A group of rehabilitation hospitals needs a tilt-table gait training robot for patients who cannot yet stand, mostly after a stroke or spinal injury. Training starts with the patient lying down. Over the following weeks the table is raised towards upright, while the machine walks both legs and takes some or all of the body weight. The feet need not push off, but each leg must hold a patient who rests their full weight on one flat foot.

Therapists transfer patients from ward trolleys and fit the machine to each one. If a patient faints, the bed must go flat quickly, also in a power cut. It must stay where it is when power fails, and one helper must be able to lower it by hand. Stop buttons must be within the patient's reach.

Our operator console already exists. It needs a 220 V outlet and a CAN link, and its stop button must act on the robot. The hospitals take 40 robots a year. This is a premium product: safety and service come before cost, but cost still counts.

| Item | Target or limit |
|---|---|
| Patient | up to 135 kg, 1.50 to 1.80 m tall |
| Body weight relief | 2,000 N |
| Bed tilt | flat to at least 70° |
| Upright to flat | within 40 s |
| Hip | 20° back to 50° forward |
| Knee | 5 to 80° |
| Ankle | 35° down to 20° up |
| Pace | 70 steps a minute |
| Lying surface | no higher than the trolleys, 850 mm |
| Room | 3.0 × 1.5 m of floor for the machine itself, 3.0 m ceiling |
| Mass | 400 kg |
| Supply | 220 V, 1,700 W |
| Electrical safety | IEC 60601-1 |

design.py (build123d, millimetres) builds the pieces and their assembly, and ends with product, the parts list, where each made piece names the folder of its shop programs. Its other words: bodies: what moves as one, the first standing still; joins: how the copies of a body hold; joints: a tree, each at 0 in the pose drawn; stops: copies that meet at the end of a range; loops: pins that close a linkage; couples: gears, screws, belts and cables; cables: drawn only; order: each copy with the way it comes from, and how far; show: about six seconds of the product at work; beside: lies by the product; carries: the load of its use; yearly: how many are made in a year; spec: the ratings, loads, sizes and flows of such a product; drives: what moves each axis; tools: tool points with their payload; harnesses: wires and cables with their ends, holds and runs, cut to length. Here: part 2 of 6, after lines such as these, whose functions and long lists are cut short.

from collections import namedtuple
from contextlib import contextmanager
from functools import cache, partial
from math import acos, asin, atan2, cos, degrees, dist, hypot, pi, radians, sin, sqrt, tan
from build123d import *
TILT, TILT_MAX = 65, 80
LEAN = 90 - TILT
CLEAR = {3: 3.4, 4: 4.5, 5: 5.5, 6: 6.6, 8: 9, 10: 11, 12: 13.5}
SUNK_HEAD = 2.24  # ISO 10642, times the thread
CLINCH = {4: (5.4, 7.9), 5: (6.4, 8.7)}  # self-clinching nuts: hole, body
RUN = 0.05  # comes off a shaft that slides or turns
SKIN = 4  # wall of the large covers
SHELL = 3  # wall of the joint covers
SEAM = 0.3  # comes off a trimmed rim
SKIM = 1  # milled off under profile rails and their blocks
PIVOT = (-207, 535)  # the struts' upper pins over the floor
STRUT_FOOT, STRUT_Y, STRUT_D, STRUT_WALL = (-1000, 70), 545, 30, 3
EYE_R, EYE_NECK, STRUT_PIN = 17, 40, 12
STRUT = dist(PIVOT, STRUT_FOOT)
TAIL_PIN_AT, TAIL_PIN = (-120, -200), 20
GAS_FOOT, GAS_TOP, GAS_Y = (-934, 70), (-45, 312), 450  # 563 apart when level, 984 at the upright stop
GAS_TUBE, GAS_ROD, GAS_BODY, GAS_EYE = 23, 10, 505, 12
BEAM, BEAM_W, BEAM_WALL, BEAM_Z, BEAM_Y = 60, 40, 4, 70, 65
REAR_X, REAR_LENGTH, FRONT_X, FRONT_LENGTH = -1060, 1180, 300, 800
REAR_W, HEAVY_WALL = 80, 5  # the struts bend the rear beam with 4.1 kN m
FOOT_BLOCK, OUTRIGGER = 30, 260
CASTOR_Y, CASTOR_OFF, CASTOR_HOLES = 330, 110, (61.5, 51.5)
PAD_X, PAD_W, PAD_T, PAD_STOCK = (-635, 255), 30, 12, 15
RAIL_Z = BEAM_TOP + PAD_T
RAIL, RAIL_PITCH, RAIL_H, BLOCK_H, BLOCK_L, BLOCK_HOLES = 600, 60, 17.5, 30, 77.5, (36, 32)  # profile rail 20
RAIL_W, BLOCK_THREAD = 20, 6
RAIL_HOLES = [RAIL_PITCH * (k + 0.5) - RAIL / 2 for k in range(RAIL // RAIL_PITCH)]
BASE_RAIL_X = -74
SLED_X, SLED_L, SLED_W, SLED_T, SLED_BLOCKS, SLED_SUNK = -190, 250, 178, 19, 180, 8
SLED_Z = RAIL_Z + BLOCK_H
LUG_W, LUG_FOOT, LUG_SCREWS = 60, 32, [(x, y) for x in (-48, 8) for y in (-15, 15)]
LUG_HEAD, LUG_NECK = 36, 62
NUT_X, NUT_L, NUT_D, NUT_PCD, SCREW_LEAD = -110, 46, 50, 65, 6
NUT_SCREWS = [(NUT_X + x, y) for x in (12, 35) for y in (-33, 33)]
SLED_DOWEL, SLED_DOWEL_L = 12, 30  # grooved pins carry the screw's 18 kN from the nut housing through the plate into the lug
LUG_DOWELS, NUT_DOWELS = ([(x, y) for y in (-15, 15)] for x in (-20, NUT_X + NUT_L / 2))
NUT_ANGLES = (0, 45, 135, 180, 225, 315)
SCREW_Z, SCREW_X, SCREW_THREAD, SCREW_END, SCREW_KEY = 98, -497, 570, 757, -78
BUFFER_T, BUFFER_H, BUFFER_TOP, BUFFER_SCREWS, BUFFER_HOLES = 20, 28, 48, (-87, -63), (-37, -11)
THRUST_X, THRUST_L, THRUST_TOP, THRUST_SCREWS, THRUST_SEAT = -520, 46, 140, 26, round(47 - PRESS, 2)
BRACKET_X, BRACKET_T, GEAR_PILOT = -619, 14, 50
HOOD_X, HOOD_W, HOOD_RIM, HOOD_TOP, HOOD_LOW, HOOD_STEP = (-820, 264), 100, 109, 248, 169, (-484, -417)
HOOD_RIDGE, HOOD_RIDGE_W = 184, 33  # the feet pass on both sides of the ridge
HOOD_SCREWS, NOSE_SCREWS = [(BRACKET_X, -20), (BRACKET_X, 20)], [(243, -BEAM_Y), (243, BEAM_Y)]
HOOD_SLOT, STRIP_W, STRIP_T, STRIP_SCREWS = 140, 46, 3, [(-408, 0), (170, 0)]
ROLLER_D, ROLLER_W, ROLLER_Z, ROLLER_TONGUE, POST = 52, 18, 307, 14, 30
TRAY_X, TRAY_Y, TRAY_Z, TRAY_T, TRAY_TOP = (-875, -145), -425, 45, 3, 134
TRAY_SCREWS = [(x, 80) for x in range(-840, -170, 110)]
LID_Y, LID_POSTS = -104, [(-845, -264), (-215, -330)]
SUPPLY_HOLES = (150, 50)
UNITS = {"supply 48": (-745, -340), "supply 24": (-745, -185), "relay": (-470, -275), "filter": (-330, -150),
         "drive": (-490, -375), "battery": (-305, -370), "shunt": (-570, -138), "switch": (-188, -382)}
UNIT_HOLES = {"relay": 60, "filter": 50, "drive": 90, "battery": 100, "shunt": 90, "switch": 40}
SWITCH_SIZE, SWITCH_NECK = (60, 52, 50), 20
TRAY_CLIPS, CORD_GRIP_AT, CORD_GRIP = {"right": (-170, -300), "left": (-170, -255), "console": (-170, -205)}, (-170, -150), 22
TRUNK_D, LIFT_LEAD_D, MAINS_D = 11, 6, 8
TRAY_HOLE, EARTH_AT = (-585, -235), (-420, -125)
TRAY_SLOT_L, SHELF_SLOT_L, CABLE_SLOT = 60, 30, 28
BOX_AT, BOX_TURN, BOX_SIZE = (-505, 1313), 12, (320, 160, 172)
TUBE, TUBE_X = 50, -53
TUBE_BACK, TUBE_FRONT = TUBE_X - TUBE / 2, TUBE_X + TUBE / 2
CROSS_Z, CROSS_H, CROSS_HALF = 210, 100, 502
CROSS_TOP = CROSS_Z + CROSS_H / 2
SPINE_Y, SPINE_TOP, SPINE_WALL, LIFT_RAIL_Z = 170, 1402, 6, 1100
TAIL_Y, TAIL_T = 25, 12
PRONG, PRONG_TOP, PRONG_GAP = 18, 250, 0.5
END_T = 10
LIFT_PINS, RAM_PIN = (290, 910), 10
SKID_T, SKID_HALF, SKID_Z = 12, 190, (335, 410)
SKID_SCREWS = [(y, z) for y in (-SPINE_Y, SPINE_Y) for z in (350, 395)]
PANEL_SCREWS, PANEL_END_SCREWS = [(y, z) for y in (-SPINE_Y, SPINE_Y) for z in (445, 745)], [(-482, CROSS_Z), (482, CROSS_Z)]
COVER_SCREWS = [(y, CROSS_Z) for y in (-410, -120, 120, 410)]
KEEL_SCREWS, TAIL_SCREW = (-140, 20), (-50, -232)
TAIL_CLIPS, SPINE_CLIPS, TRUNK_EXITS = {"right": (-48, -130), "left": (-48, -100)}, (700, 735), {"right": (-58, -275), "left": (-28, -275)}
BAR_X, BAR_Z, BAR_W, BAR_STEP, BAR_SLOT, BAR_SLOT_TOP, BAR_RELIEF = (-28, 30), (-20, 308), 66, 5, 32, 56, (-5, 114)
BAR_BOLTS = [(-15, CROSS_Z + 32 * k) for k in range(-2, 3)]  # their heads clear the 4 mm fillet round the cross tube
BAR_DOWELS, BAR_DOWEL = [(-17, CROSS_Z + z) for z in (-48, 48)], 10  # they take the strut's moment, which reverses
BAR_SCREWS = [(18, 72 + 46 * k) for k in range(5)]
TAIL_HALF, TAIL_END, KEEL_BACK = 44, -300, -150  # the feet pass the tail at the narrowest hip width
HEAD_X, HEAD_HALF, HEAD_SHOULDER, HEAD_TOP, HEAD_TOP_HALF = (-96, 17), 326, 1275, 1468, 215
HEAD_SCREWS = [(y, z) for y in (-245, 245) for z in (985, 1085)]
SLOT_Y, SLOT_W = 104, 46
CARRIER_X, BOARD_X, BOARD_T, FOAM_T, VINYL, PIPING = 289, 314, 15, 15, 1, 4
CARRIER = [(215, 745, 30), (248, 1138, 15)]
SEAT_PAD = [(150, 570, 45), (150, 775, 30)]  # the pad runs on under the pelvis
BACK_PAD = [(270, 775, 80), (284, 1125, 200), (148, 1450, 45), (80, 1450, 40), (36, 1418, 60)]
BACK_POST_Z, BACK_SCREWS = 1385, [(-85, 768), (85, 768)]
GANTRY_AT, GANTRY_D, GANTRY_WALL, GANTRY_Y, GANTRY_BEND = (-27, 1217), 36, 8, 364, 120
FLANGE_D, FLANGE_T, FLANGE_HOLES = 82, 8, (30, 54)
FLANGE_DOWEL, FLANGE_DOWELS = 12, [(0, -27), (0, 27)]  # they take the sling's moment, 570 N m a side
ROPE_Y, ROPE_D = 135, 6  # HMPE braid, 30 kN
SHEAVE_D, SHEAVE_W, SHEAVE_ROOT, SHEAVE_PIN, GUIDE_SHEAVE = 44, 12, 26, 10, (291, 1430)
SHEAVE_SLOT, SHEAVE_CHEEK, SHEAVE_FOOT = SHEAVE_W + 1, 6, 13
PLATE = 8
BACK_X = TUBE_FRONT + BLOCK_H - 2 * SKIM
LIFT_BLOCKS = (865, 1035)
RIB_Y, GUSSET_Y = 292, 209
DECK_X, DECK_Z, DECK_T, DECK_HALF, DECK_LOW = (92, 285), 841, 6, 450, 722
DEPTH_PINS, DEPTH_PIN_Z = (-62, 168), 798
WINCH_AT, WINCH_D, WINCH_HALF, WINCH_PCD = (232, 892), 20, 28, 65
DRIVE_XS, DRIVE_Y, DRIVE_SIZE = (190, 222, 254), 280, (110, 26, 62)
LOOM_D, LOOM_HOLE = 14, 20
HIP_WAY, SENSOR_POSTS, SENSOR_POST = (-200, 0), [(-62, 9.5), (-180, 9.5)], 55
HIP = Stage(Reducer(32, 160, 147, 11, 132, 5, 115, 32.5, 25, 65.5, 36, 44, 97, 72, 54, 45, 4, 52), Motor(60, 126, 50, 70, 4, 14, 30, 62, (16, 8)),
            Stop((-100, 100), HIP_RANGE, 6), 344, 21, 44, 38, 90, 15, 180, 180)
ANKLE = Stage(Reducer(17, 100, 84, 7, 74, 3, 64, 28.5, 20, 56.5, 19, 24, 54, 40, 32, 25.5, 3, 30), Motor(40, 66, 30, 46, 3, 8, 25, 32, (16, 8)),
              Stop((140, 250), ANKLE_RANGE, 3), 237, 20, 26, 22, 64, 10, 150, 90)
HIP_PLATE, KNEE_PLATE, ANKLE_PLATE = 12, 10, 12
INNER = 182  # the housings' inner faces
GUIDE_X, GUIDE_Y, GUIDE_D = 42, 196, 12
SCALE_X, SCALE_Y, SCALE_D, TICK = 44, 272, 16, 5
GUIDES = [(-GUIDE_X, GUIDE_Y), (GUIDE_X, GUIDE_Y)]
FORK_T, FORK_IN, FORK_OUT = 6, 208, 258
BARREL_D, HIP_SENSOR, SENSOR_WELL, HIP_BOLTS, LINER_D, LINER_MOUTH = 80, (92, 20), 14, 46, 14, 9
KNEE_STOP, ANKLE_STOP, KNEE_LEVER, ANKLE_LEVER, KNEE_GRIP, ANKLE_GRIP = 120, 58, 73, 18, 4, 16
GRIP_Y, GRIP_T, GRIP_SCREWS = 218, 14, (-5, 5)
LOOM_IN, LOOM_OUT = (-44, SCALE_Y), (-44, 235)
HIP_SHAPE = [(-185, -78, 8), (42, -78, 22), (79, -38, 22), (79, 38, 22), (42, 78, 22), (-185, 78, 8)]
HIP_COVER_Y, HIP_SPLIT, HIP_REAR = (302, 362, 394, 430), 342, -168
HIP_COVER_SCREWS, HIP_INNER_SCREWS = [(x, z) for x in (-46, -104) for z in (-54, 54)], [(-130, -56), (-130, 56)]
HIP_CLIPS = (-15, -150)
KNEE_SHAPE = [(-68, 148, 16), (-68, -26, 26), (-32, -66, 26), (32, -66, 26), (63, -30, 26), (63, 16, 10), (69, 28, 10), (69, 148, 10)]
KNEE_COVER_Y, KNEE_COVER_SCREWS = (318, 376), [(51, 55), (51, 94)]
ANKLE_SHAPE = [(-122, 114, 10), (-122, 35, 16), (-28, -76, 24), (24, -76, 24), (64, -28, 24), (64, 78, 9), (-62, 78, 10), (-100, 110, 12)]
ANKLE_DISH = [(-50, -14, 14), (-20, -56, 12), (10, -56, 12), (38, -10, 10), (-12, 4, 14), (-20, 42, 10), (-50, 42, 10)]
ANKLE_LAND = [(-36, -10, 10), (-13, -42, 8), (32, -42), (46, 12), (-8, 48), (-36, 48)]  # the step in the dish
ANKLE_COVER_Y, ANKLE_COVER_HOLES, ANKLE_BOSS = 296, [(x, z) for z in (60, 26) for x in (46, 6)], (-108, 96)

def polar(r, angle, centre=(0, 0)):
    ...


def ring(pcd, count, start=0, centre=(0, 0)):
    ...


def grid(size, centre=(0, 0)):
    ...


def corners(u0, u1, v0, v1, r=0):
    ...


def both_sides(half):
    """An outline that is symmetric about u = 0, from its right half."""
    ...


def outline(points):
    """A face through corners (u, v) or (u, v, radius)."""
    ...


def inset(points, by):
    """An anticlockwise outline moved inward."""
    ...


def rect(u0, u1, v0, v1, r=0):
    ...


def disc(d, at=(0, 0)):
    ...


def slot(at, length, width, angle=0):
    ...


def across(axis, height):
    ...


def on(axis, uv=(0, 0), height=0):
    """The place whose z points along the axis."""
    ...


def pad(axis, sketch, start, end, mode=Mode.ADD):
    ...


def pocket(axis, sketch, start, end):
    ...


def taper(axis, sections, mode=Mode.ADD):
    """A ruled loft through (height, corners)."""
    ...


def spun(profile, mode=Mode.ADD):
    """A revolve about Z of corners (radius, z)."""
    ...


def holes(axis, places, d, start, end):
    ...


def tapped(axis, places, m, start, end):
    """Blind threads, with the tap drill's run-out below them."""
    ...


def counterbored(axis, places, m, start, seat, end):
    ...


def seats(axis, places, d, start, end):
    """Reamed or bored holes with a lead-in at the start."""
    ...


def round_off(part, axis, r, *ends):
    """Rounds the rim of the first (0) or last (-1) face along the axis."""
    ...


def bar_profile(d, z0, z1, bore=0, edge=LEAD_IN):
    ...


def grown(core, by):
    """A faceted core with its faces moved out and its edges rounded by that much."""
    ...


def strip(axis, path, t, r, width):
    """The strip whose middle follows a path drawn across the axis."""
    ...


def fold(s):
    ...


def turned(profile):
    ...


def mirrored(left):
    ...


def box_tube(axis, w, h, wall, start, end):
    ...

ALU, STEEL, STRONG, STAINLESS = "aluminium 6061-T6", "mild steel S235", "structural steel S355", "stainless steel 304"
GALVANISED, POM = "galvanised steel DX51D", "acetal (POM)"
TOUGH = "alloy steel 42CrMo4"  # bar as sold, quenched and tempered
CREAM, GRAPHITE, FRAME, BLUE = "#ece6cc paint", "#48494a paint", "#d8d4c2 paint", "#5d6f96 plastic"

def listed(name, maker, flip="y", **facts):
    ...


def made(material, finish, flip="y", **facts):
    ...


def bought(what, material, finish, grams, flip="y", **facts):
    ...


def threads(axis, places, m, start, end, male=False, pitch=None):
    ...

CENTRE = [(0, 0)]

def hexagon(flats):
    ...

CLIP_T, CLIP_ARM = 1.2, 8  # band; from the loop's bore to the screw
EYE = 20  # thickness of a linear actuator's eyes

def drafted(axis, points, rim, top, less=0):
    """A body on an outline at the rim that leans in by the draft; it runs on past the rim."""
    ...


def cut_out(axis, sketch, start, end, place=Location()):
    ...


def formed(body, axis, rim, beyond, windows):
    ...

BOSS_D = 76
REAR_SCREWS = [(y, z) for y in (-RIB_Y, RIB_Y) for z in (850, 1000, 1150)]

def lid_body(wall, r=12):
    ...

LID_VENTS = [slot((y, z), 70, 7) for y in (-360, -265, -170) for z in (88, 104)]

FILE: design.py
LID_WINDOWS = [("X", LID_VENTS, TRAY_X[0], TRAY_X[0] + 10),
               ("X", LID_VENTS[1:] + [slot((y, TRAY_Z), 18, 18, 90) for _, y in (*TRAY_CLIPS.values(), CORD_GRIP_AT)]
                + [slot((UNITS["switch"][1], TRAY_Z), SWITCH_SIZE[2], SWITCH_NECK + 2, 90)], TRAY_X[1] - 10, TRAY_X[1])]


@made("ABS", CREAM)
def make_power_cover():
    with BuildPart() as p:
        formed(lid_body, "Z", TRAY_Z + SEAM, -50, LID_WINDOWS)
        holes("Z", LID_POSTS, CLEAR[5], TRAY_TOP - 6, TRAY_TOP)
    return p.part


# ---------------------------------------------------------------- back pad

PAD_PLAN = both_sides(SEAT_PAD + BACK_PAD)
PAD_FRONT = BOARD_X + BOARD_T + 2 * FOAM_T + VINYL
BACK_POSTS = [(-SLOT_Y, BACK_POST_Z), (SLOT_Y, BACK_POST_Z)]
GUIDE_SCREWS = [(SLOT_Y, BACK_POST_Z + 35), (ROPE_Y, BACK_POST_Z - 27)]


@made("plywood", "black paint")
def make_pad_carrier():
    with BuildPart() as p:
        pad("X", outline(both_sides(CARRIER)), CARRIER_X, BOARD_X)
        pocket("X", rect(-180, 180, 810, 1085, 30), CARRIER_X, BOARD_X)
        holes("X", BACK_SCREWS, 11, CARRIER_X, BOARD_X)
        holes("X", BACK_SCREWS, 23, CARRIER_X + 13, BOARD_X)
    return p.part


@made("plywood", BLUE)
def make_back_board():
    with BuildPart() as p:
        pad("X", outline(inset(PAD_PLAN, VINYL)), BOARD_X, BOARD_X + BOARD_T)
        holes("X", both_sides(GUIDE_SCREWS), 11, BOARD_X, BOARD_X + BOARD_T)
        holes("X", both_sides(GUIDE_SCREWS), 23, BOARD_X + 13, BOARD_X + BOARD_T)
    return p.part


@made("foam", "white foam")
def make_back_foam():
    with BuildPart() as p:
        pad("X", outline(inset(PAD_PLAN, VINYL)), BOARD_X + BOARD_T, BOARD_X + BOARD_T + FOAM_T)
    return p.part


@made("foam", "white foam")
def make_top_foam():
    with BuildPart() as p:
        pad("X", outline(inset(PAD_PLAN, 12)), BOARD_X + BOARD_T + FOAM_T, PAD_FRONT - VINYL)
    return p.part


def pad_body(wall):
    with BuildPart() as p:
        pad("X", outline(inset(PAD_PLAN, wall)), BOARD_X - 30, PAD_FRONT - wall)
        round_off(p, "X", 16 - wall, -1)
    return p.part


@made("fabric", BLUE)
def make_pad_cover():
    with BuildPart() as p:
        add(pad_body(0))
        add(pad_body(VINYL), mode=Mode.SUBTRACT)
        pocket("X", rect(-400, 400, 500, 1600), BOARD_X, BOARD_X - 40)
    return p.part


@bought("upholstery piping cord 4 mm, vinyl covered", "fabric", BLUE, 25, flexible=True)
def make_pad_piping():
    with BuildPart() as p:
        seam = (across("X", PAD_FRONT - 18) * outline(inset(PAD_PLAN, -PIPING / 2))).outer_wire()
        sweep(Plane(seam @ 0, z_dir=seam % 0) * disc(PIPING), seam)
    return p.part


# ---------------------------------------------------------------- joint covers

def soft_block(points, y0, y1, r, wall):
    with BuildPart() as p:
        pad("Y", outline(inset(points, wall)), y0 + wall, y1 - wall)
        round_off(p, "Y", r - wall, 0, -1)
    return p.part


def soft_hump(sections, r, wall):
    """A lofted hump along Y with a rounded crown."""
    *lower, (top, crown) = sections
    with BuildPart() as p:
        taper("Y", [(y - 0.3 * wall, inset(q, wall)) for y, q in lower] + [(top - wall, inset(crown, 0.7 * wall))])
        round_off(p, "Y", r - wall, -1)
    return p.part


def half_shell(body, y0, y1):
    add(body(0))
    add(body(SHELL), mode=Mode.SUBTRACT)
    pad("Y", rect(HIP_REAR, 200, -200, 200), y0, y1, Mode.INTERSECT)


@cache
def hip_body(wall):
    inner, main, step, ridge = HIP_COVER_Y
    nose = lambda front, half, cut, r: [(-185, -half, 8), (front - cut, -half, r), (front, cut - half, r), (front, half - cut, r), (front - cut, half, r), (-185, half, 8)]
    with BuildPart() as p:
        add(soft_block(HIP_SHAPE, inner, main, 6, wall))
        add(soft_hump([(main - 8, nose(72, 70, 36, 16)), (step, nose(64, 64, 32, 16))], 4, wall))
        add(soft_hump([(main - 8, nose(76, 50, 10, 10)), (step + 6, nose(74, 44, 12, 10)), (ridge, nose(62, 30, 12, 10))], 6, wall))
        add(soft_block(corners(-185, -85, -47, 47, 10), 232, inner + 20, 8, wall))  # over the motor
    return p.part


@made("PA12", GRAPHITE, "z")
def make_hip_outer_cover():
    with BuildPart() as p:
        half_shell(hip_body, HIP_SPLIT, 450)
        add(hip_body(0) & cut_out("X", rect(HIP.seat + HIP_PLATE + 0.5, 450, -90, 90), HIP_REAR, HIP_REAR + SHELL)[0])  # guards the belt
        pocket("X", slot((HIP.seat, 0), 2 * (HIP_PLATE + SENSOR_POST + 3), 8), HIP_REAR, HIP_REAR + SHELL)
        pad("Y", [disc(11, at) for at in HIP_COVER_SCREWS], HIP.seat + HIP_PLATE, HIP_COVER_Y[2] - 1)
        holes("Y", HIP_COVER_SCREWS, CLEAR[4], HIP.seat, HIP_COVER_Y[2])
        holes("Z", [(x, HIP.seat + HIP_PLATE / 2) for x in HIP_CLIPS], CLEAR[4], -80, 80)
    return p.part


@made("PA12", GRAPHITE, "z")
def make_hip_inner_cover():
    with BuildPart() as p:
        half_shell(hip_body, 200, HIP_SPLIT - 0.4)
        holes("Y", CENTRE, HIP_SENSOR[0] + 3, 290, 310)
        pad("Y", [disc(11, at) for at in HIP_INNER_SCREWS], HIP_COVER_Y[0] + 1, HIP.seat)
        holes("Y", HIP_INNER_SCREWS, CLEAR[4], HIP_COVER_Y[0], HIP.seat)
    return p.part


@cache
def knee_body(wall):
    main, crown = KNEE_COVER_Y
    with BuildPart() as p:
        add(soft_block(KNEE_SHAPE, INNER, main, 7, wall))
        add(soft_hump([(main - 9, corners(-54, 42, -64, 146, 22)), (348, corners(-50, 39, -62, 144, 22)), (crown, corners(-26, 17, -46, 134, 12))], 6, wall))
        add(soft_hump([(main - 9, corners(-52, 53, -56, 50, 44)), (337, corners(-50, 50, -54, 50, 44))], 4, wall))  # over the reducer
    return p.part


def rod_ways(lever):
    holes("Z", GUIDES, GUIDE_D + 2, -100, 160)
    holes("Z", [(SCALE_X, SCALE_Y)], SCALE_D + 2, -100, 160)
    holes("X", [(SCALE_Y, lever)], 14, 55, 80)


def lid_seam(shape):
    """The line round the housing's inner lid."""
    pocket("Y", Face(outline(inset(shape, -2)).outer_wire(), [outline(inset(shape, 0.6)).outer_wire()]), INNER + 9, INNER + 10)


@made("PA12", GRAPHITE)
def make_knee_inner_cover_left():
    with BuildPart() as p:
        half_shell(knee_body, 150, SCALE_Y - 0.2)
        lid_seam(KNEE_SHAPE)
        pocket("Y", outline([(31, -100), (31, 0), (0, 31), (-100, 31), (-100, -100)]), FORK_IN - 3, SCALE_Y)  # the shank swings here
        rod_ways(KNEE_LEVER)
        holes("Z", [LOOM_IN], LOOM_HOLE, 140, 160)
        pocket("X", rect(GRIP_Y - 8, GRIP_Y + 8, KNEE_GRIP - 12, KNEE_GRIP + 12), 55, 80)
        with Locations([on("-Y", (x, KNEE_STOP), INNER) for x, _ in GUIDES]):  # the cuff plate slides over these heads
            CounterSinkHole(CLEAR[4] / 2, SUNK_HEAD * 4 / 2, SHELL, 90)
    return p.part


@made("PA12", GRAPHITE)
def make_knee_inner_cover_right():
    return mirrored(make_knee_inner_cover_left())


@made("PA12", GRAPHITE)
def make_knee_outer_cover_left():
    with BuildPart() as p:
        half_shell(knee_body, SCALE_Y + 0.2, 400)
        rod_ways(KNEE_LEVER)
        holes("Z", [LOOM_IN], LOOM_HOLE, 140, 160)
        holes("Y", KNEE_COVER_SCREWS, CLEAR[4], 310, 320)
    return p.part


@made("PA12", GRAPHITE)
def make_knee_outer_cover_right():
    return mirrored(make_knee_outer_cover_left())


@cache
def ankle_body(wall):
    with BuildPart() as p:
        add(soft_block(ANKLE_SHAPE, INNER, ANKLE_COVER_Y, 6, wall))
        taper("Y", [(ANKLE_COVER_Y - 9 - wall, inset(ANKLE_DISH, 6 - 0.6 * wall)), (ANKLE_COVER_Y + 1 - wall, inset(ANKLE_DISH, -0.6 * wall))], Mode.SUBTRACT)
        if not wall:
            *_, floor, face = p.faces().filter_by(Plane.XZ).sort_by(Axis.Y)
            fillet(floor.edges() + face.inner_wires()[0].edges(), 2.5)
    return p.part


@made("PA12", GRAPHITE)
def make_ankle_inner_cover_left():
    with BuildPart() as p:
        half_shell(ankle_body, 150, SCALE_Y - 0.2)
        lid_seam(ANKLE_SHAPE)
        pad("Y", disc(11, ANKLE_BOSS), INNER + 1, ANKLE_COVER_Y - SHELL)
        holes("Y", [ANKLE_BOSS], 5, ANKLE_COVER_Y - 16, ANKLE_COVER_Y)  # for a heat-set insert
        rod_ways(ANKLE_LEVER)
        holes("Y", CENTRE, ANKLE.reducer.out_d + 2, INNER, INNER + SHELL)
        pocket("X", rect(GRIP_Y - 8, GRIP_Y + 8, ANKLE_GRIP - 12, ANKLE_GRIP + 12), 55, 80)
        holes("Y", [(x, ANKLE_STOP) for x, _ in GUIDES], CLEAR[4], INNER, INNER + SHELL)
        pocket("Z", rect(-95, -76, 218, 232, 6), 80, 110)  # the motor's lead comes out here
    return p.part


@made("PA12", GRAPHITE)
def make_ankle_inner_cover_right():
    return mirrored(make_ankle_inner_cover_left())


@made("PA12", GRAPHITE)
def make_ankle_outer_cover_left():
    with BuildPart() as p:
        half_shell(ankle_body, SCALE_Y + 0.2, 400)
        with BuildPart():
            taper("Y", [(ANKLE_COVER_Y - 10, inset(ANKLE_LAND, -2)), (ANKLE_COVER_Y - 3.5, ANKLE_LAND)])
            add(ankle_body(SHELL), mode=Mode.SUBTRACT)
        rod_ways(ANKLE_LEVER)
        holes("Y", ANKLE_COVER_HOLES + [ANKLE_BOSS], CLEAR[4], 290, 300)
    return p.part


@made("PA12", GRAPHITE)
def make_ankle_outer_cover_right():
    return mirrored(make_ankle_outer_cover_left())


# ---------------------------------------------------------------- base and tilt drive

BED = Pos(PIVOT[0], 0, PIVOT[1]) * Rot(0, -LEAN, 0)


def in_room(bed_point):
    at = (BED * Pos(bed_point[0], 0, bed_point[1])).position
    return at.X, at.Z


TAIL_FOOT = in_room(TAIL_PIN_AT)


def carriage_x(tilt):
    pivot = Vector(*TAIL_PIN_AT).rotate(Axis.Z, 270 - tilt)
    return SLED_X - TAIL_FOOT[0] + STRUT_FOOT[0] + sqrt(STRUT ** 2 - (TAIL_FOOT[1] + pivot.Y - STRUT_FOOT[1]) ** 2) - pivot.X


BUFFER_X = carriage_x(TILT_MAX) - SLED_L / 2
BEAM_ENDS = (REAR_X + BEAM / 2, FRONT_X - BEAM / 2)


@cache
def hood_body(wall, r=12):
    profile = [(-900, 0), (400, 0), (400, HOOD_LOW), (HOOD_STEP[1], HOOD_LOW), (HOOD_STEP[0], HOOD_TOP), (-900, HOOD_TOP)]
    with BuildPart() as core:
        drafted("Z", corners(*HOOD_X, -HOOD_W, HOOD_W), HOOD_RIM, HOOD_TOP, r)
        pad("Y", outline(inset(profile, r)), -200, 200, Mode.INTERSECT)
    with BuildPart() as ridge:
        crest = corners(HOOD_STEP[0], HOOD_X[1] - 44, -HOOD_RIDGE_W, HOOD_RIDGE_W)
        taper("Z", [(HOOD_RIDGE - r - 20, inset(crest, -23)), (HOOD_RIDGE - r, crest)])
    with BuildPart() as p:
        add([grown(core.part, r - wall), grown(ridge.part, r - wall)])
    return p.part


# The base has two covers, which meet on the carriage stops and come off under the raised bed
HOOD_SEAM = BUFFER_X - BUFFER_TOP / 2
HOOD_LIP_SCREWS, SLOT_END_SCREWS = ([(BUFFER_X + x, y) for y in (-BEAM_Y, BEAM_Y)] for x in BUFFER_HOLES)
POST_WINDOW = ("Z", rect(THRUST_X - 18, THRUST_X + 18, -18, 18, 7), HOOD_TOP - 6, HOOD_TOP)
LUG_WINDOW = ("Z", rect(HOOD_SEAM - 20, HOOD_SLOT, -LUG_W / 2 - 1, LUG_W / 2 + 1, 7), HOOD_RIDGE - 6, HOOD_RIDGE)


@made("ABS", CREAM)
def make_base_cover():
    with BuildPart() as p:
        formed(hood_body, "Z", HOOD_RIM, 0, [POST_WINDOW])
        pocket("X", rect(-200, 200, 0, 300), HOOD_SEAM - SEAM, 400)
        holes("Z", HOOD_SCREWS + HOOD_LIP_SCREWS, CLEAR[6], HOOD_LOW - 6, HOOD_TOP)
        holes("Z", STRIP_SCREWS[:1], CLEAR[5], HOOD_RIDGE - 6, HOOD_RIDGE)
    return p.part


@made("ABS", CREAM)
def make_screw_cover():  # its slot is open at the rear, so it draws forward off the tilt lug
    with BuildPart() as p:
        formed(hood_body, "Z", HOOD_RIM, 0, [LUG_WINDOW])
        pocket("X", rect(-200, 200, 0, 300), HOOD_SEAM + SEAM, -900)
        holes("Z", NOSE_SCREWS + SLOT_END_SCREWS, CLEAR[6], HOOD_LOW - 6, HOOD_LOW)
        holes("Z", STRIP_SCREWS[1:], CLEAR[5], HOOD_RIDGE - 6, HOOD_RIDGE)
    return p.part


@made("ABS", "white plastic")
def make_strip_boss():
    with BuildPart() as p:
        spun(bar_profile(22, 0, 12))
        holes("Z", CENTRE, 5, 0, 12)
    return p.part


@made(STAINLESS, "stainless steel")
def make_cover_strip():  # runs through the tilt lug and roofs the lead screw, leaving two 8 mm slits; it draws out for greasing
    with BuildPart() as p:
        pad("Z", rect(STRIP_SCREWS[0][0] - 12, STRIP_SCREWS[1][0] + 12, -STRIP_W / 2, STRIP_W / 2, 8), 0, STRIP_T)
        holes("Z", STRIP_SCREWS, CLEAR[5], 0, STRIP_T)
    return p.part


@made(STEEL, FRAME)
def make_base_beam():
    with BuildPart() as p:
        box_tube("X", BEAM_W, BEAM, BEAM_WALL, *BEAM_ENDS)
        holes("Y", [(x, z - BEAM_Z) for x, z in TRAY_SCREWS], 4, -BEAM_W / 2, BEAM_WALL - BEAM_W / 2)
    return p.part


@made(STRONG, FRAME)
def make_rear_beam():
    with BuildPart() as p:
        box_tube("Y", REAR_W, BEAM, HEAVY_WALL, -REAR_LENGTH / 2, REAR_LENGTH / 2)
    return p.part


SPANNER_NOTCH = ("Z", rect(-BEAM, BEAM, -11, 11), SCREW_Z - BEAM_Z - 11, BEAM)  # lets a socket onto the lead screw


@made(STRONG, FRAME)
def make_front_beam():
    with BuildPart() as p:
        box_tube("Y", BEAM, BEAM, BEAM_WALL, -FRONT_LENGTH / 2, FRONT_LENGTH / 2)
        pocket(*SPANNER_NOTCH)
    return p.part


@made(STEEL, FRAME)
def make_foot_block():
    with BuildPart() as p:
        pad("X", rect(-FOOT_BLOCK / 2, FOOT_BLOCK / 2, -BEAM / 2, BEAM / 2), -BEAM / 2, BEAM / 2)
        holes("Z", CENTRE, 12, -BEAM / 2, -5)
        holes("Z", CENTRE, 12.5, -5, BEAM / 2)
    return p.part


@made(STRONG, FRAME)
def make_outrigger():  # reaches under the head end of the level bed
    with BuildPart() as p:
        box_tube("X", FOOT_BLOCK, BEAM, BEAM_WALL, BEAM / 2 - OUTRIGGER, BEAM / 2)
    return p.part


@bought("low levelling foot M12 x 100, base 60, rubber pad, 500 kg", "steel", "zinc steel", 150, threads=threads("Z", CENTRE, 12, 15, 115, True))
def make_levelling_foot():  # winds up 25 mm, for rolling on the castors
    with BuildPart() as p:
        spun([(0, 0), (30, 0), (30, 5), (12, 9), (6, 9), (6, 114), (5, 115), (0, 115)])
        pad("Z", hexagon(17), 9, 15)
    return p.part


def make_foot_nut():
    with BuildPart() as p:
        pad("Z", hexagon(18), 0, 6)
        holes("Z", CENTRE, 12, 0, 6)
    return p.part


listed("Foot nut", make_foot_nut, bought="ISO4035 M12")


@made(STEEL, FRAME)
def make_castor_plate():
    with BuildPart() as p:
        pad("Z", rect(-CASTOR_OFF - 15, 45, -40, 40, 8), 0, 10)
        holes("Z", grid(CASTOR_HOLES), 8, 0, 10)
    return p.part


CASTOR = "heavy swivel castor 75 x 25 PU, plate 77 x 67, 150 kg"

@bought(CASTOR, "steel", "zinc steel", 480)
def make_castor_fork():
    with BuildPart() as p:
        pad("Z", rect(-38.5, 38.5, -33.5, 33.5, 7), -3, 0)
        pad("Z", disc(50), -18, -3)
        pad("Y", outline([(-42, -72, 10), (-18, -72, 10), (16, -15), (-36, -15)]), -17, 17)
        pocket("Y", rect(-60, 30, -80, -20), -14, 14)
        pad("Y", disc(8, (-30, -62.5)), -18.5, 18.5)
        holes("Z", grid(CASTOR_HOLES), 8.4, -3, 0)
    return p.part


@bought(CASTOR, "PA6", "grey plastic", 110)
def make_castor_wheel():
    return turned([(4, -14), (10, -14), (10, -12.5), (37.5, -12.5, 6), (37.5, 12.5, 6), (10, 12.5), (10, 14), (4, 14)])


@made(STEEL, FRAME)
def make_rail_pad():
    with BuildPart() as p:
        pad("Z", rect(*PAD_X, -PAD_W / 2, PAD_W / 2), 0, PAD_T)
        pad("Z", rect(BASE_RAIL_X - RAIL / 2, BASE_RAIL_X + RAIL / 2, RAIL_W / 2, PAD_W / 2), PAD_T, PAD_STOCK)  # the rail's reference edge
        pad("Z", rect(THRUST_X - THRUST_L / 2 - 16, THRUST_X + THRUST_L / 2 + 16, -PAD_W / 2, PAD_W / 2), PAD_T, PAD_STOCK)
        pocket("Z", rect(THRUST_X - (THRUST_L + RUN) / 2, THRUST_X + (THRUST_L + RUN) / 2, -PAD_W, PAD_W), PAD_T, PAD_STOCK)  # these shoulders take the screw's thrust both ways
        holes("Z", [(BASE_RAIL_X + x, 0) for x in RAIL_HOLES], 5, 0, PAD_T)
        holes("Z", [(THRUST_X + s * THRUST_SCREWS / 2, 0) for s in (-1, 1)] + [(BUFFER_X + x, 0) for x in BUFFER_SCREWS], 10, 0, PAD_T)
        holes("Z", [(BRACKET_X, 0), (NOSE_SCREWS[0][0], 0)], 6, 0, PAD_T)
    return p.part


@made(ALU, "aluminium")
def make_carriage_stop():  # meets the carriage plate when the bed is upright
    rear, top = BUFFER_SCREWS[0] - 14, HOOD_LOW - SKIN - RAIL_Z
    with BuildPart() as p:
        pad("Y", outline([(rear, 0), (-10, 0), (-10, BLOCK_H, 4.5), (0, BLOCK_H), (0, top), (-BUFFER_TOP, top, 2), (-BUFFER_TOP, BUFFER_H, 4.5), (rear, BUFFER_H, 2)]), -BUFFER_T / 2, BUFFER_T / 2)
        holes("Z", [(x, 0) for x in BUFFER_SCREWS], CLEAR[10], 0, BUFFER_H)
        tapped("Z", [(x, 0) for x in BUFFER_HOLES], 6, top, top - 13)
    return p.part


def lug(reach, r, t, hole):
    with BuildPart() as p:
        pad("Y", outline([(-reach, -r), (r, -r, r), (r, r, r), (-reach, r)]), -t / 2, t / 2)
        holes("Y", CENTRE, hole, -t / 2, t / 2)
    return p.part


@made(STEEL, FRAME)
def make_strut_lug():
    return lug(STRUT_FOOT[0] - BEAM_ENDS[0], 20, PLATE, STRUT_PIN)


@made(STEEL, FRAME)
def make_spring_lug():
    return lug(GAS_FOOT[0] - BEAM_ENDS[0], 22, 10, 8)


LUG_AT = (TAIL_FOOT[0] - SLED_X, TAIL_FOOT[1] - SLED_Z - SLED_T)
SLED_SCREWS = [q for at in grid((SLED_BLOCKS, 2 * BEAM_Y)) for q in grid(BLOCK_HOLES, at)]


@made("aluminium 7075-T6", "aluminium")
def make_carriage_plate():
    with BuildPart() as p:
        pad("Z", rect(-SLED_L / 2, SLED_L / 2, -SLED_W / 2, SLED_W / 2, 6), 0, SLED_T)
        counterbored("Z", SLED_SCREWS, 5, SLED_T, SLED_T - SLED_SUNK, 0)
        counterbored("Z", NUT_SCREWS, 10, SLED_T, SLED_T - SLED_SUNK, 0)
        counterbored("Z", LUG_SCREWS, 12, 0, SLED_SUNK, SLED_T)
        seats("Z", NUT_DOWELS + LUG_DOWELS, SLED_DOWEL, SLED_T, 0)
    return p.part


STRIP_Z = HOOD_RIDGE + STRIP_T / 2 - SLED_Z - SLED_T
LUG_TUNNEL = rect(-STRIP_W / 2 - 1, STRIP_W / 2 + 1, STRIP_Z - 6.5, STRIP_Z + 11.5, 6.5)


@made("aluminium 7075-T6", "aluminium")
def make_tilt_lug():
    x, z = LUG_AT
    with BuildPart() as p:
        pad("Y", outline([(x - 24, 0), (LUG_FOOT, 0), (LUG_FOOT, 32, 10), (0, 50, 20), (x + 24, z + 24, 24), (x - 24, z + 24, 24)]), -LUG_W / 2, LUG_W / 2)
        for side in (-1, 1):
            pocket("Y", rect(-100, 100, z - LUG_NECK, z + 30), side * LUG_HEAD / 2, side * LUG_W / 2)
        seats("Y", [LUG_AT], TAIL_PIN + 3, LUG_HEAD / 2, -LUG_HEAD / 2)
        pocket("X", LUG_TUNNEL, x - 24, LUG_FOOT)
        holes("Z", LUG_SCREWS, 12, 0, STRIP_Z)
        seats("Z", LUG_DOWELS, SLED_DOWEL, 0, STRIP_Z)
    return p.part


NUT_HOLES = [polar(NUT_PCD / 2, a) for a in NUT_ANGLES]


@made("aluminium 7075-T6", "aluminium")
def make_nut_housing():
    top = SLED_Z - SCREW_Z
    with BuildPart() as p:
        pad("X", outline([(-42, -34, 8), (42, -34, 8), (42, top), (-42, top)]), 0, NUT_L)
        seats("X", CENTRE, NUT_D, 0, NUT_L)
        tapped("X", NUT_HOLES, 8, 0, 15)
        tapped("Z", [(x - NUT_X, y) for x, y in NUT_SCREWS], 10, top, top - 16)
        seats("Z", [(x - NUT_X, y) for x, y in NUT_DOWELS], SLED_DOWEL, top, top - 13)
    return p.part


# Its lead angle is 3.8 degrees, so it holds the bed at any tilt with no brake. Without power, a 13 mm socket winds the bed down from the foot end.
LEAD_SCREW = "self-locking lead screw Tr32 x 6, thread 570 long, with bronze flange nut and trailing safety nut, 20 kN"


@bought(LEAD_SCREW, "steel", "bright steel", 3600, threads=threads("Z", CENTRE, 25, -47, -65, True, 1.5))
def make_lead_screw():
    with BuildPart() as p:
        spun([(0, -95), (9.5, -95), (10, -94.5), (10, -65), (12, -65), (12.5, -64.5), (12.5, 0), (16, 0), (16, SCREW_THREAD - 1), (15, SCREW_THREAD),
              (8, SCREW_THREAD), (8, SCREW_END - 14), (0, SCREW_END - 14)])
        pad("Z", hexagon(13), SCREW_END - 14, SCREW_END)
        pocket("Y", slot((0, SCREW_KEY), 14, 6, 90), 6.5, 10)
    return p.part


@bought("parallel key DIN 6885 A 6 x 6 x 20", "steel", "bright steel", 5)
def make_screw_key():
    with BuildPart() as p:
        pad("Y", slot((0, SCREW_KEY), 14, 6, 90), 6.5, 12.5)
    return p.part


@bought(LEAD_SCREW, "bronze", "bronze", 900)
def make_lead_nut():
    with BuildPart() as p:
        spun([(16.05, -12), (40, -12), (40, 0), (24.99, 0), (24.99, NUT_L + 1.5), (24.5, NUT_L + 2), (16.05, NUT_L + 2)])
        pocket("Z", [rect(31, 50, -50, 50), rect(-50, -31, -50, 50)], -12, 0)
        holes("Z", [(v, u) for u, v in NUT_HOLES], CLEAR[8], -12, 0)
    return p.part


@bought(LEAD_SCREW, "steel", "bright steel", 200)
def make_safety_nut():  # it runs unloaded on two tie pins, and takes the bed if the bronze thread wears through
    with BuildPart() as p:
        spun(bar_profile(NUT_D - 2, NUT_L + 5, NUT_L + 29, 32.1))
        pad("Z", [disc(6, at) for at in ring(40, 2)], NUT_L + 2, NUT_L + 5)
    return p.part


def saddle_outline(top):
    ear = RAIL_Z - SCREW_Z
    return outline(both_sides([(42, -36, 6), (42, ear, 7), (BEAM_Y + 15, ear), (BEAM_Y + 15, top, 4)]))


@made("aluminium 7075-T6", "aluminium")
def make_thrust_block():
    half, top = THRUST_L / 2, THRUST_TOP - SCREW_Z
    with BuildPart() as p:
        pad("X", saddle_outline(top), -half, half)
        holes("X", CENTRE, 41, -half, half)
        seats("X", CENTRE, THRUST_SEAT, half, half - 15)
        seats("X", CENTRE, THRUST_SEAT, -half, 15 - half)
        holes("Z", grid((THRUST_SCREWS, 2 * BEAM_Y)), CLEAR[10], 0, top)
        tapped("Z", [(0, -32), (0, 32)], 8, top, top - 15)
    return p.part


TAPER_ROLLER = "taper roller bearing 32005, 25 x 47 x 15"


@bought(TAPER_ROLLER, "bearing steel", "bright steel", 40)
def make_bearing_cup():
    return turned([(19, 0), (23, 0), (23.5, 0.5), (23.5, 11.5), (22, 11.5)])


@bought(TAPER_ROLLER, "bearing steel", "bright steel", 75)
def make_bearing_cone():
    return turned([(12.5, 0.5), (19.1, 0.5), (21.97, 11.5), (17.5, 13), (17.5, 15), (12.5, 15)])


@bought("self-locking shaft nut M25 x 1.5", "steel", "blackened steel", 60, threads=threads("Z", CENTRE, 25, 0, 14, pitch=1.5))
def make_shaft_nut():
    with BuildPart() as p:
        spun(bar_profile(38, 0, 14, 25, 2))
        holes("Z", ring(38, 4), 5, 0, 14)
    return p.part


COUPLING_D, COUPLING_X, HUB_SCREWS = 55, -66, [(19, 15), (19, 43)]


@bought("jaw coupling 55 x 58 with keyed clamping hubs, bores 20 and 16, spider 64 Shore D, 75 N m, 150 N m peak", "aluminium", "aluminium", 300, threads=threads("Y", HUB_SCREWS, 6, -0.75, -16))
def make_coupling():
    r = COUPLING_D / 2
    with BuildPart() as p:
        spun([(10, 0), (r, 0), (r, 22), (r - 1, 22), (r - 1, 36), (r, 36), (r, 58), (8, 58), (8, 30), (10, 30)])
        pocket("Y", [rect(0, r + 1, 0, 25), rect(0, r + 1, 33, 58)], -0.75, 0.75)
        pocket("Z", rect(-12.8, 0, -3, 3), 0, 30)
        pocket("Z", rect(-10.3, 0, -2.5, 2.5), 30, 58)
        counterbored("Y", HUB_SCREWS, 6, r, 8, 0)
        holes("Y", HUB_SCREWS, 6, 0, -r)
    return p.part


@made(ALU, "aluminium")
def make_motor_bracket():
    half, top, ear = BRACKET_T / 2, HOOD_TOP - SKIN - SCREW_Z, RAIL_Z - SCREW_Z
    with BuildPart() as p:
        pad("X", outline(both_sides([(42, -36, 6), (42, ear, 7), (BEAM_Y + 15, ear), (BEAM_Y + 15, ear + 20, 4), (42, ear + 20, 8), (32, top, 4)])), -half, half)
        seats("X", CENTRE, GEAR_PILOT, -half, half)
        holes("X", CENTRE, COUPLING_D + 3, half, half - 10)
        holes("X", ring(70, 4, 45), CLEAR[5], -half, half)
        holes("Z", [(0, -BEAM_Y), (0, BEAM_Y)], CLEAR[6], ear, ear + 20)
        tapped("Z", [(0, y) for _, y in HOOD_SCREWS], 6, top, top - 10)
    return p.part


TILT_MOTOR = "servo gear motor 48 V 400 W with planetary gearbox 40 to 1, keyed shaft, absolute encoder, 48 N m"


@bought(TILT_MOTOR, "steel and aluminium", "black paint", 2350, threads=threads("Z", ring(70, 4, 45), 5, 0, -10))
def make_tilt_motor():
    with BuildPart() as p:
        pad("Z", rect(-30, 30, -30, 30, 5), -14, 0)
        pad("Z", disc(60), -58, -14)
        pad("Z", rect(-30, 30, -30, 30, 8), -160, -58)
        pad("Z", disc(GEAR_PILOT - 0.02), 0, 3)
        holes("Z", CENTRE, 16.1, -20, 3)
        holes("Z", ring(70, 4, 45), 5, -10, 0)
    return p.part


@bought(TILT_MOTOR, "steel", "bright steel", 80)
def make_tilt_motor_shaft():
    with BuildPart() as p:
        spun(bar_profile(16, -20, 32))
        pad("Y", slot((0, 18), 20, 5, 90), 0, 10)
    return p.part


POST_SLOTS = [("Y", slot((0, HOOD_TOP - THRUST_TOP + 4), 14, 11, 90), side * POST / 2, side * (POST / 2 - 5)) for side in (-1, 1)]


@made(ALU, "aluminium")
def make_roller_post():
    axle = ROLLER_Z - THRUST_TOP
    with BuildPart() as p:
        pad("X", outline(both_sides([(42, 0), (42, 12, 2), (POST / 2, 12, 7), (POST / 2, axle - 36, 1), (ROLLER_TONGUE / 2, axle - 36, 7), (ROLLER_TONGUE / 2, axle + 12, 1)])), -POST / 2, POST / 2)
        holes("Z", [(0, -32), (0, 32)], CLEAR[8], 0, 12)
        holes("Y", [(0, axle)], STRUT_PIN, -POST, POST)
        for recess in POST_SLOTS:
            pocket(*recess)
    return p.part


@made(POM, "#efe6b8 plastic")
def make_roller():
    return turned([(6.05, 0), (ROLLER_D / 2, 0, 7), (ROLLER_D / 2, ROLLER_W, 7), (6.05, ROLLER_W)])


def pivot_pin(d, grip):
    r, head = (d - RUN) / 2, d / 2 + 4
    with BuildPart() as p:
        spun([(0, -grip), (r - 1, -grip), (r, 1 - grip), (r, 0), (head, 0), (head, 2.5), (head - 0.5, 3), (0, 3)])
        tapped("Z", CENTRE, 5, -grip, 10 - grip)
    return p.part


PINS = {"Foot pin": (STRUT_PIN, BAR_SLOT + 2 * PLATE), "Tail pin": (TAIL_PIN, 2 * TAIL_Y + TAIL_T),
        "Roller pin": (STRUT_PIN, ROLLER_TONGUE + 2 * ROLLER_W + 0.2), "Sheave pin": (SHEAVE_PIN, SHEAVE_SLOT + 2 * SHEAVE_CHEEK)}


@made(TOUGH, "zinc steel")
def make_bar_pin():
    with BuildPart() as p:
        spun(bar_profile(STRUT_PIN - RUN, -BAR_W, 0, edge=1))
        tapped("Z", CENTRE, 5, 0, -10)
        tapped("Z", CENTRE, 5, -BAR_W, 10 - BAR_W)
    return p.part


@made(TOUGH, "zinc steel")
def make_foot_pin():
    return pivot_pin(*PINS["Foot pin"])


@made(TOUGH, "zinc steel")
def make_tail_pin():
    return pivot_pin(*PINS["Tail pin"])


@made(TOUGH, "zinc steel")
def make_roller_pin():
    return pivot_pin(*PINS["Roller pin"])


@made(STAINLESS, "stainless steel")
def make_strut_tube():
    return turned(corners(STRUT_D / 2 - STRUT_WALL, STRUT_D / 2, 0, STRUT - 2 * EYE_NECK))


@made(STAINLESS, "stainless steel")
def make_strut_eye():
    half = STRUT_D / 2
    with BuildPart() as p:
        pad("Y", outline([(-EYE_NECK, -EYE_R), (EYE_R, -EYE_R, EYE_R), (EYE_R, EYE_R, EYE_R), (-EYE_NECK, EYE_R)]), -half - 0.8, half + 0.8)
        seats("Y", CENTRE, STRUT_PIN + 2, half + 0.8, -half - 0.8)
        holes("X", CENTRE, 4.5, EYE_R, 0)  # oil hole
    return p.part


GAS_SPRING = "gas spring with eyes 10/23, stroke 430, length 985, 1200 N"


@bought(GAS_SPRING, "steel", "black paint", 420)
def make_gas_spring_tube():
    with BuildPart() as p:
        pad("Y", outline([(-9, -9, 9), (9, -9, 9), (9, 34), (-9, 34)]), -GAS_EYE / 2, GAS_EYE / 2)
        spun(bar_profile(GAS_TUBE, 32, GAS_BODY, edge=2))
        holes("Z", CENTRE, GAS_ROD + 0.1, 40, GAS_BODY)
        holes("Y", CENTRE, 10.1, -GAS_EYE, GAS_EYE)
    return p.part


@bought(GAS_SPRING, "steel", "chrome", 320)
def make_gas_spring_rod():
    with BuildPart() as p:
        pad("Y", outline([(-9, -32, 3), (9, -32, 3), (9, 9, 9), (-9, 9, 9)]), -GAS_EYE / 2, GAS_EYE / 2)
        pad("Z", disc(GAS_ROD), -514, -30)
        holes("Y", CENTRE, 10.1, -GAS_EYE, GAS_EYE)
    return p.part


# ---------------------------------------------------------------- supply

BEAM_SIDE = -BEAM_Y - BEAM_W / 2
POWER_TRAY = strip("X", [(TRAY_Y - 3, TRAY_Z - TRAY_T / 2), (BEAM_SIDE - TRAY_T / 2, TRAY_Z - TRAY_T / 2), (BEAM_SIDE - TRAY_T / 2, 93)],
                   TRAY_T, TRAY_T, (TRAY_X[0] - 3, TRAY_X[1] + 3))
TRAY_CABLES = {"right": TRUNK_D, "left": TRUNK_D, "console": 7}
TRAY_NUTS = [(x, y + TRAY_CABLES[name] / 2 + CLIP_ARM) for name, (x, y) in TRAY_CLIPS.items()] + ring(CORD_GRIP, 2, 90, CORD_GRIP_AT) + [EARTH_AT]


def unit_screws(name):
    x, y = UNITS[name]
    return [(x + s * UNIT_HOLES[name] / 2, y) for s in (-1, 1)] if name in UNIT_HOLES else grid(SUPPLY_HOLES, (x, y))


@made(GALVANISED, "zinc steel")
def make_power_tray():
    low = TRAY_Z - TRAY_T
    with BuildPart() as p:
        fold(POWER_TRAY)
        holes("Y", TRAY_SCREWS, CLEAR[4], BEAM_SIDE - TRAY_T, BEAM_SIDE)
        holes("Z", [q for name in UNITS for q in unit_screws(name)], CLEAR[4], low, TRAY_Z)
        holes("Z", LID_POSTS, CLEAR[5], low, TRAY_Z)
        holes("Z", TRAY_NUTS, CLINCH[4][0], low, TRAY_Z)
        pocket("Z", slot(TRAY_HOLE, TRAY_SLOT_L, CABLE_SLOT, 90), low, TRAY_Z)
    return p.part


def cased(length, width, height, screws, ribs=0):
    with BuildPart() as p:
        pad("Z", rect(-length / 2, length / 2, -width / 2, width / 2, 2), 0, height)
        if ribs:
            pocket("Z", [rect(x - 2, x + 2, 4 - width / 2, width / 2 - 4) for x in (length * (k / ribs - 0.5) for k in range(1, ribs))], height - 2, height)
        holes("Z", screws, 4, 0, 6)
    return p.part


def two(pitch):
    return [(-pitch / 2, 0), (pitch / 2, 0)]


@bought("enclosed medical power supply 48 V 1500 W, 32 A, 203 x 140 x 41", "aluminium", "aluminium", 2000, threads=threads("Z", grid(SUPPLY_HOLES), 4, 0, 6))
def make_drive_supply():
    return cased(203, 140, 41, grid(SUPPLY_HOLES), 12)


@bought("enclosed DC converter 48 V to 24 V 350 W, 14.6 A, 215 x 115 x 50", "aluminium", "aluminium", 1100, threads=threads("Z", grid(SUPPLY_HOLES), 4, 0, 6))
def make_logic_supply():
    return cased(215, 115, 50, grid(SUPPLY_HOLES), 12)


@bought("two-channel safety relay 24 V with cross-fault detection, twin 50 A contactors for 48 V and 24 V, and fused distribution terminals", "PA6", "yellow plastic", 620,
        threads=threads("Z", two(UNIT_HOLES["relay"]), 4, 0, 6))
def make_safety_relay():
    return cased(80, 110, 55, two(UNIT_HOLES["relay"]))


@bought("medical mains filter 250 V 10 A with two fuses T10A", "steel", "zinc steel", 240, threads=threads("Z", two(UNIT_HOLES["filter"]), 4, 0, 6))
def make_mains_filter():
    return cased(70, 50, 32, two(UNIT_HOLES["filter"]))


@bought("LiFePO4 backup battery 48 V 2 Ah, 15 A, with charger, protection, thermistor and fuse", "ABS", "black plastic", 1100, threads=threads("Z", two(UNIT_HOLES["battery"]), 4, 0, 6))
def make_battery():
    return cased(130, 70, 60, two(UNIT_HOLES["battery"]))


MAIN_SWITCH = "rotary main switch, lockable, two poles 250 V 16 A and, on an insulated deck of their own, two poles 60 V DC 25 A"
SWITCH_AXIS = (0, SWITCH_SIZE[2] / 2)


@bought(MAIN_SWITCH, "PA6", "grey plastic", 180, threads=threads("Z", two(UNIT_HOLES["switch"]), 4, 0, 6))
def make_main_switch():
    with BuildPart() as p:
        add(cased(*SWITCH_SIZE, two(UNIT_HOLES["switch"])))
        pad("X", disc(SWITCH_NECK, SWITCH_AXIS), 0, SWITCH_SIZE[0] / 2 + 18)
    return p.part


@bought(MAIN_SWITCH, "PA6", "#d5382a plastic", 20)
def make_switch_knob():
    face = SWITCH_SIZE[0] / 2 + 18
    with BuildPart() as p:
        pad("X", disc(42, SWITCH_AXIS), face, face + 6)
        pad("X", slot(SWITCH_AXIS, 28, 12, 90), face + 6, face + 24)
        round_off(p, "X", 2, -1)
    return p.part


@bought("shunt regulator for a 48 V bus, clamps at 56 V, with brake resistor, 300 W for 30 s", "aluminium", "aluminium", 280, threads=threads("Z", two(UNIT_HOLES["shunt"]), 4, 0, 6))
def make_shunt_regulator():
    return cased(110, 44, 40, two(UNIT_HOLES["shunt"]), 10)


@bought("servo drive 48 V 12 A, 36 A peak, CANopen, with brake output", "aluminium", "black paint", 320, threads=threads("Z", two(UNIT_HOLES["drive"]), 4, 0, 6))
def make_servo_drive():
    return cased(*DRIVE_SIZE, two(UNIT_HOLES["drive"]), 8)


@bought("medical isolating transformer 220 V 2000 VA in a floor case, with two IEC 60309 sockets", "steel", "#cfc9b2 paint", 18000)
def make_transformer():
    length, width, height = BOX_SIZE
    plan = corners(-length / 2, length / 2, -width / 2, width / 2, 8)
    with BuildPart() as p:
        pad("Z", outline(inset(plan, 3)), 12, height - 2)
        for z in (12, 92, height - 8):
            pad("Z", outline(plan), z, z + 8)
        pad("Z", [disc(20, at) for at in grid((length - 18, width - 18))], 0, height - 1)
        pad("X", rect(-64, 64, 22, 86, 4), length / 2 - 3, length / 2 + 4)
        pad("X", [disc(50, (y, 54)) for y in (-32, 32)], length / 2, length / 2 + 30)
        holes("X", [(-32, 54), (32, 54)], 43, length / 2 + 6, length / 2 + 30)
    return p.part


@bought("IEC 60309 plug 16 A 230 V, blue", "PA6", "#2f6fc0 plastic", 130)
def make_blue_plug():
    with BuildPart() as p:
        spun([(0, -24), (21.5, -24), (21.5, 0), (26, 0), (26, 12), (23, 14), (21, 62), (16, 66), (18, 68), (18, 88), (11, 94), (0, 94)])
        pad("Y", outline([(-20, 2), (-20, 46), (-30, 40, 4), (-44, 8, 4), (-38, 2)]), -15, 15)
    return p.part


# ---------------------------------------------------------------- bed frame

@made(STRONG, FRAME)
def make_cross_tube():
    with BuildPart() as p:
        box_tube("Y", TUBE, CROSS_H, BEAM_WALL, -CROSS_HALF, CROSS_HALF)
        holes("X", [(y, 0) for y, _ in COVER_SCREWS], CLEAR[5], -TUBE / 2, TUBE / 2)
        holes("X", [(y, 0) for y, _ in PANEL_END_SCREWS], 5, -TUBE / 2, BEAM_WALL - TUBE / 2)
    return p.part


RAIL_SEAT = ("X", rect(-RAIL_W / 2, RAIL_W / 2 + 2, LIFT_RAIL_Z - RAIL / 2 - 10, SPINE_TOP + 10, 8.5), TUBE / 2 - SKIM, TUBE / 2)  # with its reference edge


@made(STRONG, FRAME)
def make_spine_tube():
    with BuildPart() as p:
        box_tube("Z", TUBE, TUBE, SPINE_WALL, CROSS_TOP, SPINE_TOP)
        pocket(*RAIL_SEAT)
        holes("X", [(0, LIFT_RAIL_Z + z) for z in RAIL_HOLES], 5, TUBE / 2 - SPINE_WALL, TUBE / 2)
        holes("X", [(0, z) for z in SPINE_CLIPS], 4, TUBE / 2 - SPINE_WALL, TUBE / 2)
        holes("X", [(0, z) for y, z in SKID_SCREWS + PANEL_SCREWS if y > 0], 5, -TUBE / 2, SPINE_WALL - TUBE / 2)
    return p.part


@made(STEEL, FRAME)
def make_spine_tie():
    with BuildPart() as p:
        Box(PLATE, 2 * SPINE_Y - TUBE, 40)
    return p.part


@made(STRONG, FRAME)
def make_tail_plate():
    """Its fork straddles the cross tube and is welded to three faces, so the tail's moment goes into the tube's walls as shear."""
    back, front, low = KEEL_BACK + SKIN, TUBE_FRONT + PRONG, CROSS_Z - CROSS_H / 2
    with BuildPart() as p:
        pad("Y", outline([(back, -226, 20), (-75, -245, 10), (front, -245, 10), (front, PRONG_TOP, 6), (TUBE_BACK - PRONG, PRONG_TOP, 6),
                          (TUBE_BACK - PRONG, low + 20, 60), (back, 50, 30)]), -TAIL_T / 2, TAIL_T / 2)
        pocket("Y", rect(TUBE_BACK - PRONG_GAP, TUBE_FRONT, low, CROSS_TOP), -TAIL_T / 2, TAIL_T / 2)
        pocket("Y", [rect(-118, -60, z, z + 96, 20) for z in (-156, -40)], -TAIL_T / 2, TAIL_T / 2)
        holes("Y", [TAIL_PIN_AT], TAIL_PIN, -TAIL_T / 2, TAIL_T / 2)
        holes("Y", [TAIL_SCREW], 5, -TAIL_T / 2, TAIL_T / 2)
        holes("Y", TAIL_CLIPS.values(), 4, -TAIL_T / 2, TAIL_T / 2)
        tapped("X", [(0, z) for z in KEEL_SCREWS], 5, back, back + 10)
    return p.part


@made(STRONG, FRAME)
def make_end_plate():
    with BuildPart() as p:
        pad("Y", rect(TUBE_BACK + 1, -6.5, 100, 308, 4), -END_T / 2, END_T / 2)
        holes("Y", BAR_BOLTS, CLEAR[8], -END_T / 2, END_T / 2)
        holes("Y", BAR_DOWELS, BAR_DOWEL, -END_T / 2, END_T / 2)
    return p.part


@made(STEEL, FRAME)
def make_spring_horn():
    x, z = GAS_TOP
    with BuildPart() as p:
        pad("Y", outline([(TUBE_BACK + 6, CROSS_TOP), (TUBE_FRONT - 6, CROSS_TOP), (x + 15, z + 14, 14), (x - 13, z + 14, 14)]), -5, 5)
        holes("Y", [GAS_TOP], 8, -5, 5)
    return p.part


@made(STEEL, FRAME)
def make_lift_foot():
    return lug(LIFT_PINS[0] - CROSS_TOP, 16, PLATE, RAM_PIN)


@made(STEEL, FRAME)
def make_lift_horn():
    return lug(BACK_X - TUBE_X, 18, PLATE, RAM_PIN)


PINS["Actuator pin"] = (RAM_PIN, EYE + 1 + 2 * PLATE)


@made(TOUGH, "zinc steel")
def make_actuator_pin():
    return pivot_pin(*PINS["Actuator pin"])


@made(STRONG, "zinc steel")
def make_skid_plate():  # bridges the spine tubes; the level bed rests on the rollers with up to 4 kN
    with BuildPart() as p:
        pad("X", rect(-SKID_HALF, SKID_HALF, *SKID_Z, 8), TUBE_BACK - SKID_T, TUBE_BACK)
        holes("X", SKID_SCREWS, CLEAR[5], TUBE_BACK - SKID_T, TUBE_BACK)
    return p.part


@made("ABS", "white plastic")
def make_cover_boss():
    with BuildPart() as p:
        spun(bar_profile(22, 0, -SKIN - TUBE_FRONT))
        holes("Z", CENTRE, 5, 0, -SKIN - TUBE_FRONT)
    return p.part


@made(ALU, "aluminium")
def make_side_bar_left():
    half = BAR_W / 2
    with BuildPart() as p:
        pad("Y", outline([(BAR_X[0] + BAR_STEP, BAR_Z[0], 14), (BAR_X[1], BAR_Z[0], 14), (BAR_X[1], BAR_Z[1], 2), (BAR_X[0], BAR_Z[1], 2),
                          (BAR_X[0], 92, 2), (BAR_X[0] + BAR_STEP, 92 - BAR_STEP, 10.5)]), -half, half)
        pocket("X", slot((-BAR_SLOT / 2, 190), 260, 1.2, 90), BAR_X[1] - 0.4, BAR_X[1])  # the seam along the inner cheek
        pocket("X", rect(-BAR_SLOT / 2, BAR_SLOT / 2, -50, BAR_SLOT_TOP, 8.5), *BAR_X)
        pocket("X", rect(-BAR_SLOT / 2, BAR_SLOT / 2, 0, BAR_RELIEF[1], 8.5), BAR_X[0], BAR_RELIEF[0])  # the strut lies here when the bed is level
        pocket("Y", slot((-8, 186), 180, 16, 90), half - 4, half)
        seats("Y", CENTRE, STRUT_PIN, half, -half)
        tapped("Y", BAR_BOLTS, 8, -half, 18 - half)
        seats("Y", BAR_DOWELS, BAR_DOWEL, -half, 18 - half)
        tapped("Y", BAR_SCREWS, 5, -half, 10 - half)
    return p.part


@made(ALU, "aluminium")
def make_side_bar_right():
    return mirrored(make_side_bar_left())


@made(STAINLESS, "stainless steel")
def make_bar_guard():
    with BuildPart() as p:
        pad("Y", rect(2, BAR_X[1], 60, BAR_Z[1], 2), -1, 1)
        holes("Y", BAR_SCREWS, CLEAR[5], -1, 1)
    return p.part


# ---------------------------------------------------------------- upper frame

LIFT_SCREWS = [q for y in (-SPINE_Y, SPINE_Y) for z in LIFT_BLOCKS for q in grid(BLOCK_HOLES[::-1], (y, z))]
BLOCK_SEATS = ("X", [rect(y - 25, y + 25, 800, LIFT_BLOCKS[1] + 45, 8.5) for y in (-SPINE_Y, SPINE_Y)], BACK_X, BACK_X + SKIM)


@made(STRONG, "black paint")
def make_back_plate():
    edge = RIB_Y - PLATE / 2
    with BuildPart() as p:
        pad("X", outline(both_sides([(edge, 832), (edge, 1270), (165, 1420, 20)])), BACK_X, BACK_X + PLATE)
        pocket("X", [rect(-120, 120, 965, 1085, 20), rect(-225, -35, 1135, 1295, 20), rect(35, 225, 1135, 1295, 20), rect(-65, 65, 1335, 1390, 20)], BACK_X, BACK_X + PLATE)
        pocket(*BLOCK_SEATS)
        holes("X", LIFT_SCREWS, CLEAR[5], BACK_X, BACK_X + PLATE)
        holes("X", HEAD_SCREWS, 5, BACK_X, BACK_X + PLATE)
        holes("X", BACK_POSTS, CLEAR[8], BACK_X, BACK_X + PLATE)
    return p.part


@made(STRONG, "black paint")
def make_side_rib():
    rear, front = HEAD_X[0], BACK_X + PLATE
    with BuildPart() as p:
        pad("Y", outline([(rear, 784, 4), (-46, 784, 10), (-46, 832, 6), (front, 832, 2), (front, 1268, 2), (rear, 1268, 4)]), -PLATE / 2, PLATE / 2)
        pocket("Y", [slot((-44, z), 70, 44, 90) for z in (925, 1075)], -PLATE / 2, PLATE / 2)
        holes("Y", [(DEPTH_PINS[0], DEPTH_PIN_Z)], 8, -PLATE / 2, PLATE / 2)
        tapped("X", [(0, z) for _, z in REAR_SCREWS[:3]], 4, rear, rear + 8)
    return p.part


GANTRY_SEAT = GANTRY_Y - GANTRY_D / 2 - FLANGE_T


@made(STEEL, "black paint")
def make_gantry_boss():
    length = GANTRY_SEAT - RIB_Y - PLATE / 2
    with BuildPart() as p:
        spun(bar_profile(BOSS_D, 0, length, 25, 1))
        tapped("Z", grid(FLANGE_HOLES), 8, length, length - 14)
        seats("Z", FLANGE_DOWELS, FLANGE_DOWEL, length, length - 18)
    return p.part


@made(STRONG, "black paint")
def make_gusset():
    rear = BACK_X + PLATE
    with BuildPart() as p:
        pad("Y", outline([(rear, DECK_Z), (272, DECK_Z), (272, 918, 20), (60, 940, 20), (rear, 940)]), -PLATE / 2, PLATE / 2)
        holes("Y", [WINCH_AT], WINCH_D + 3, -PLATE / 2, PLATE / 2)
        pocket("Y", slot((85, 895), 50, 40), -PLATE / 2, PLATE / 2)  # cable way
    return p.part
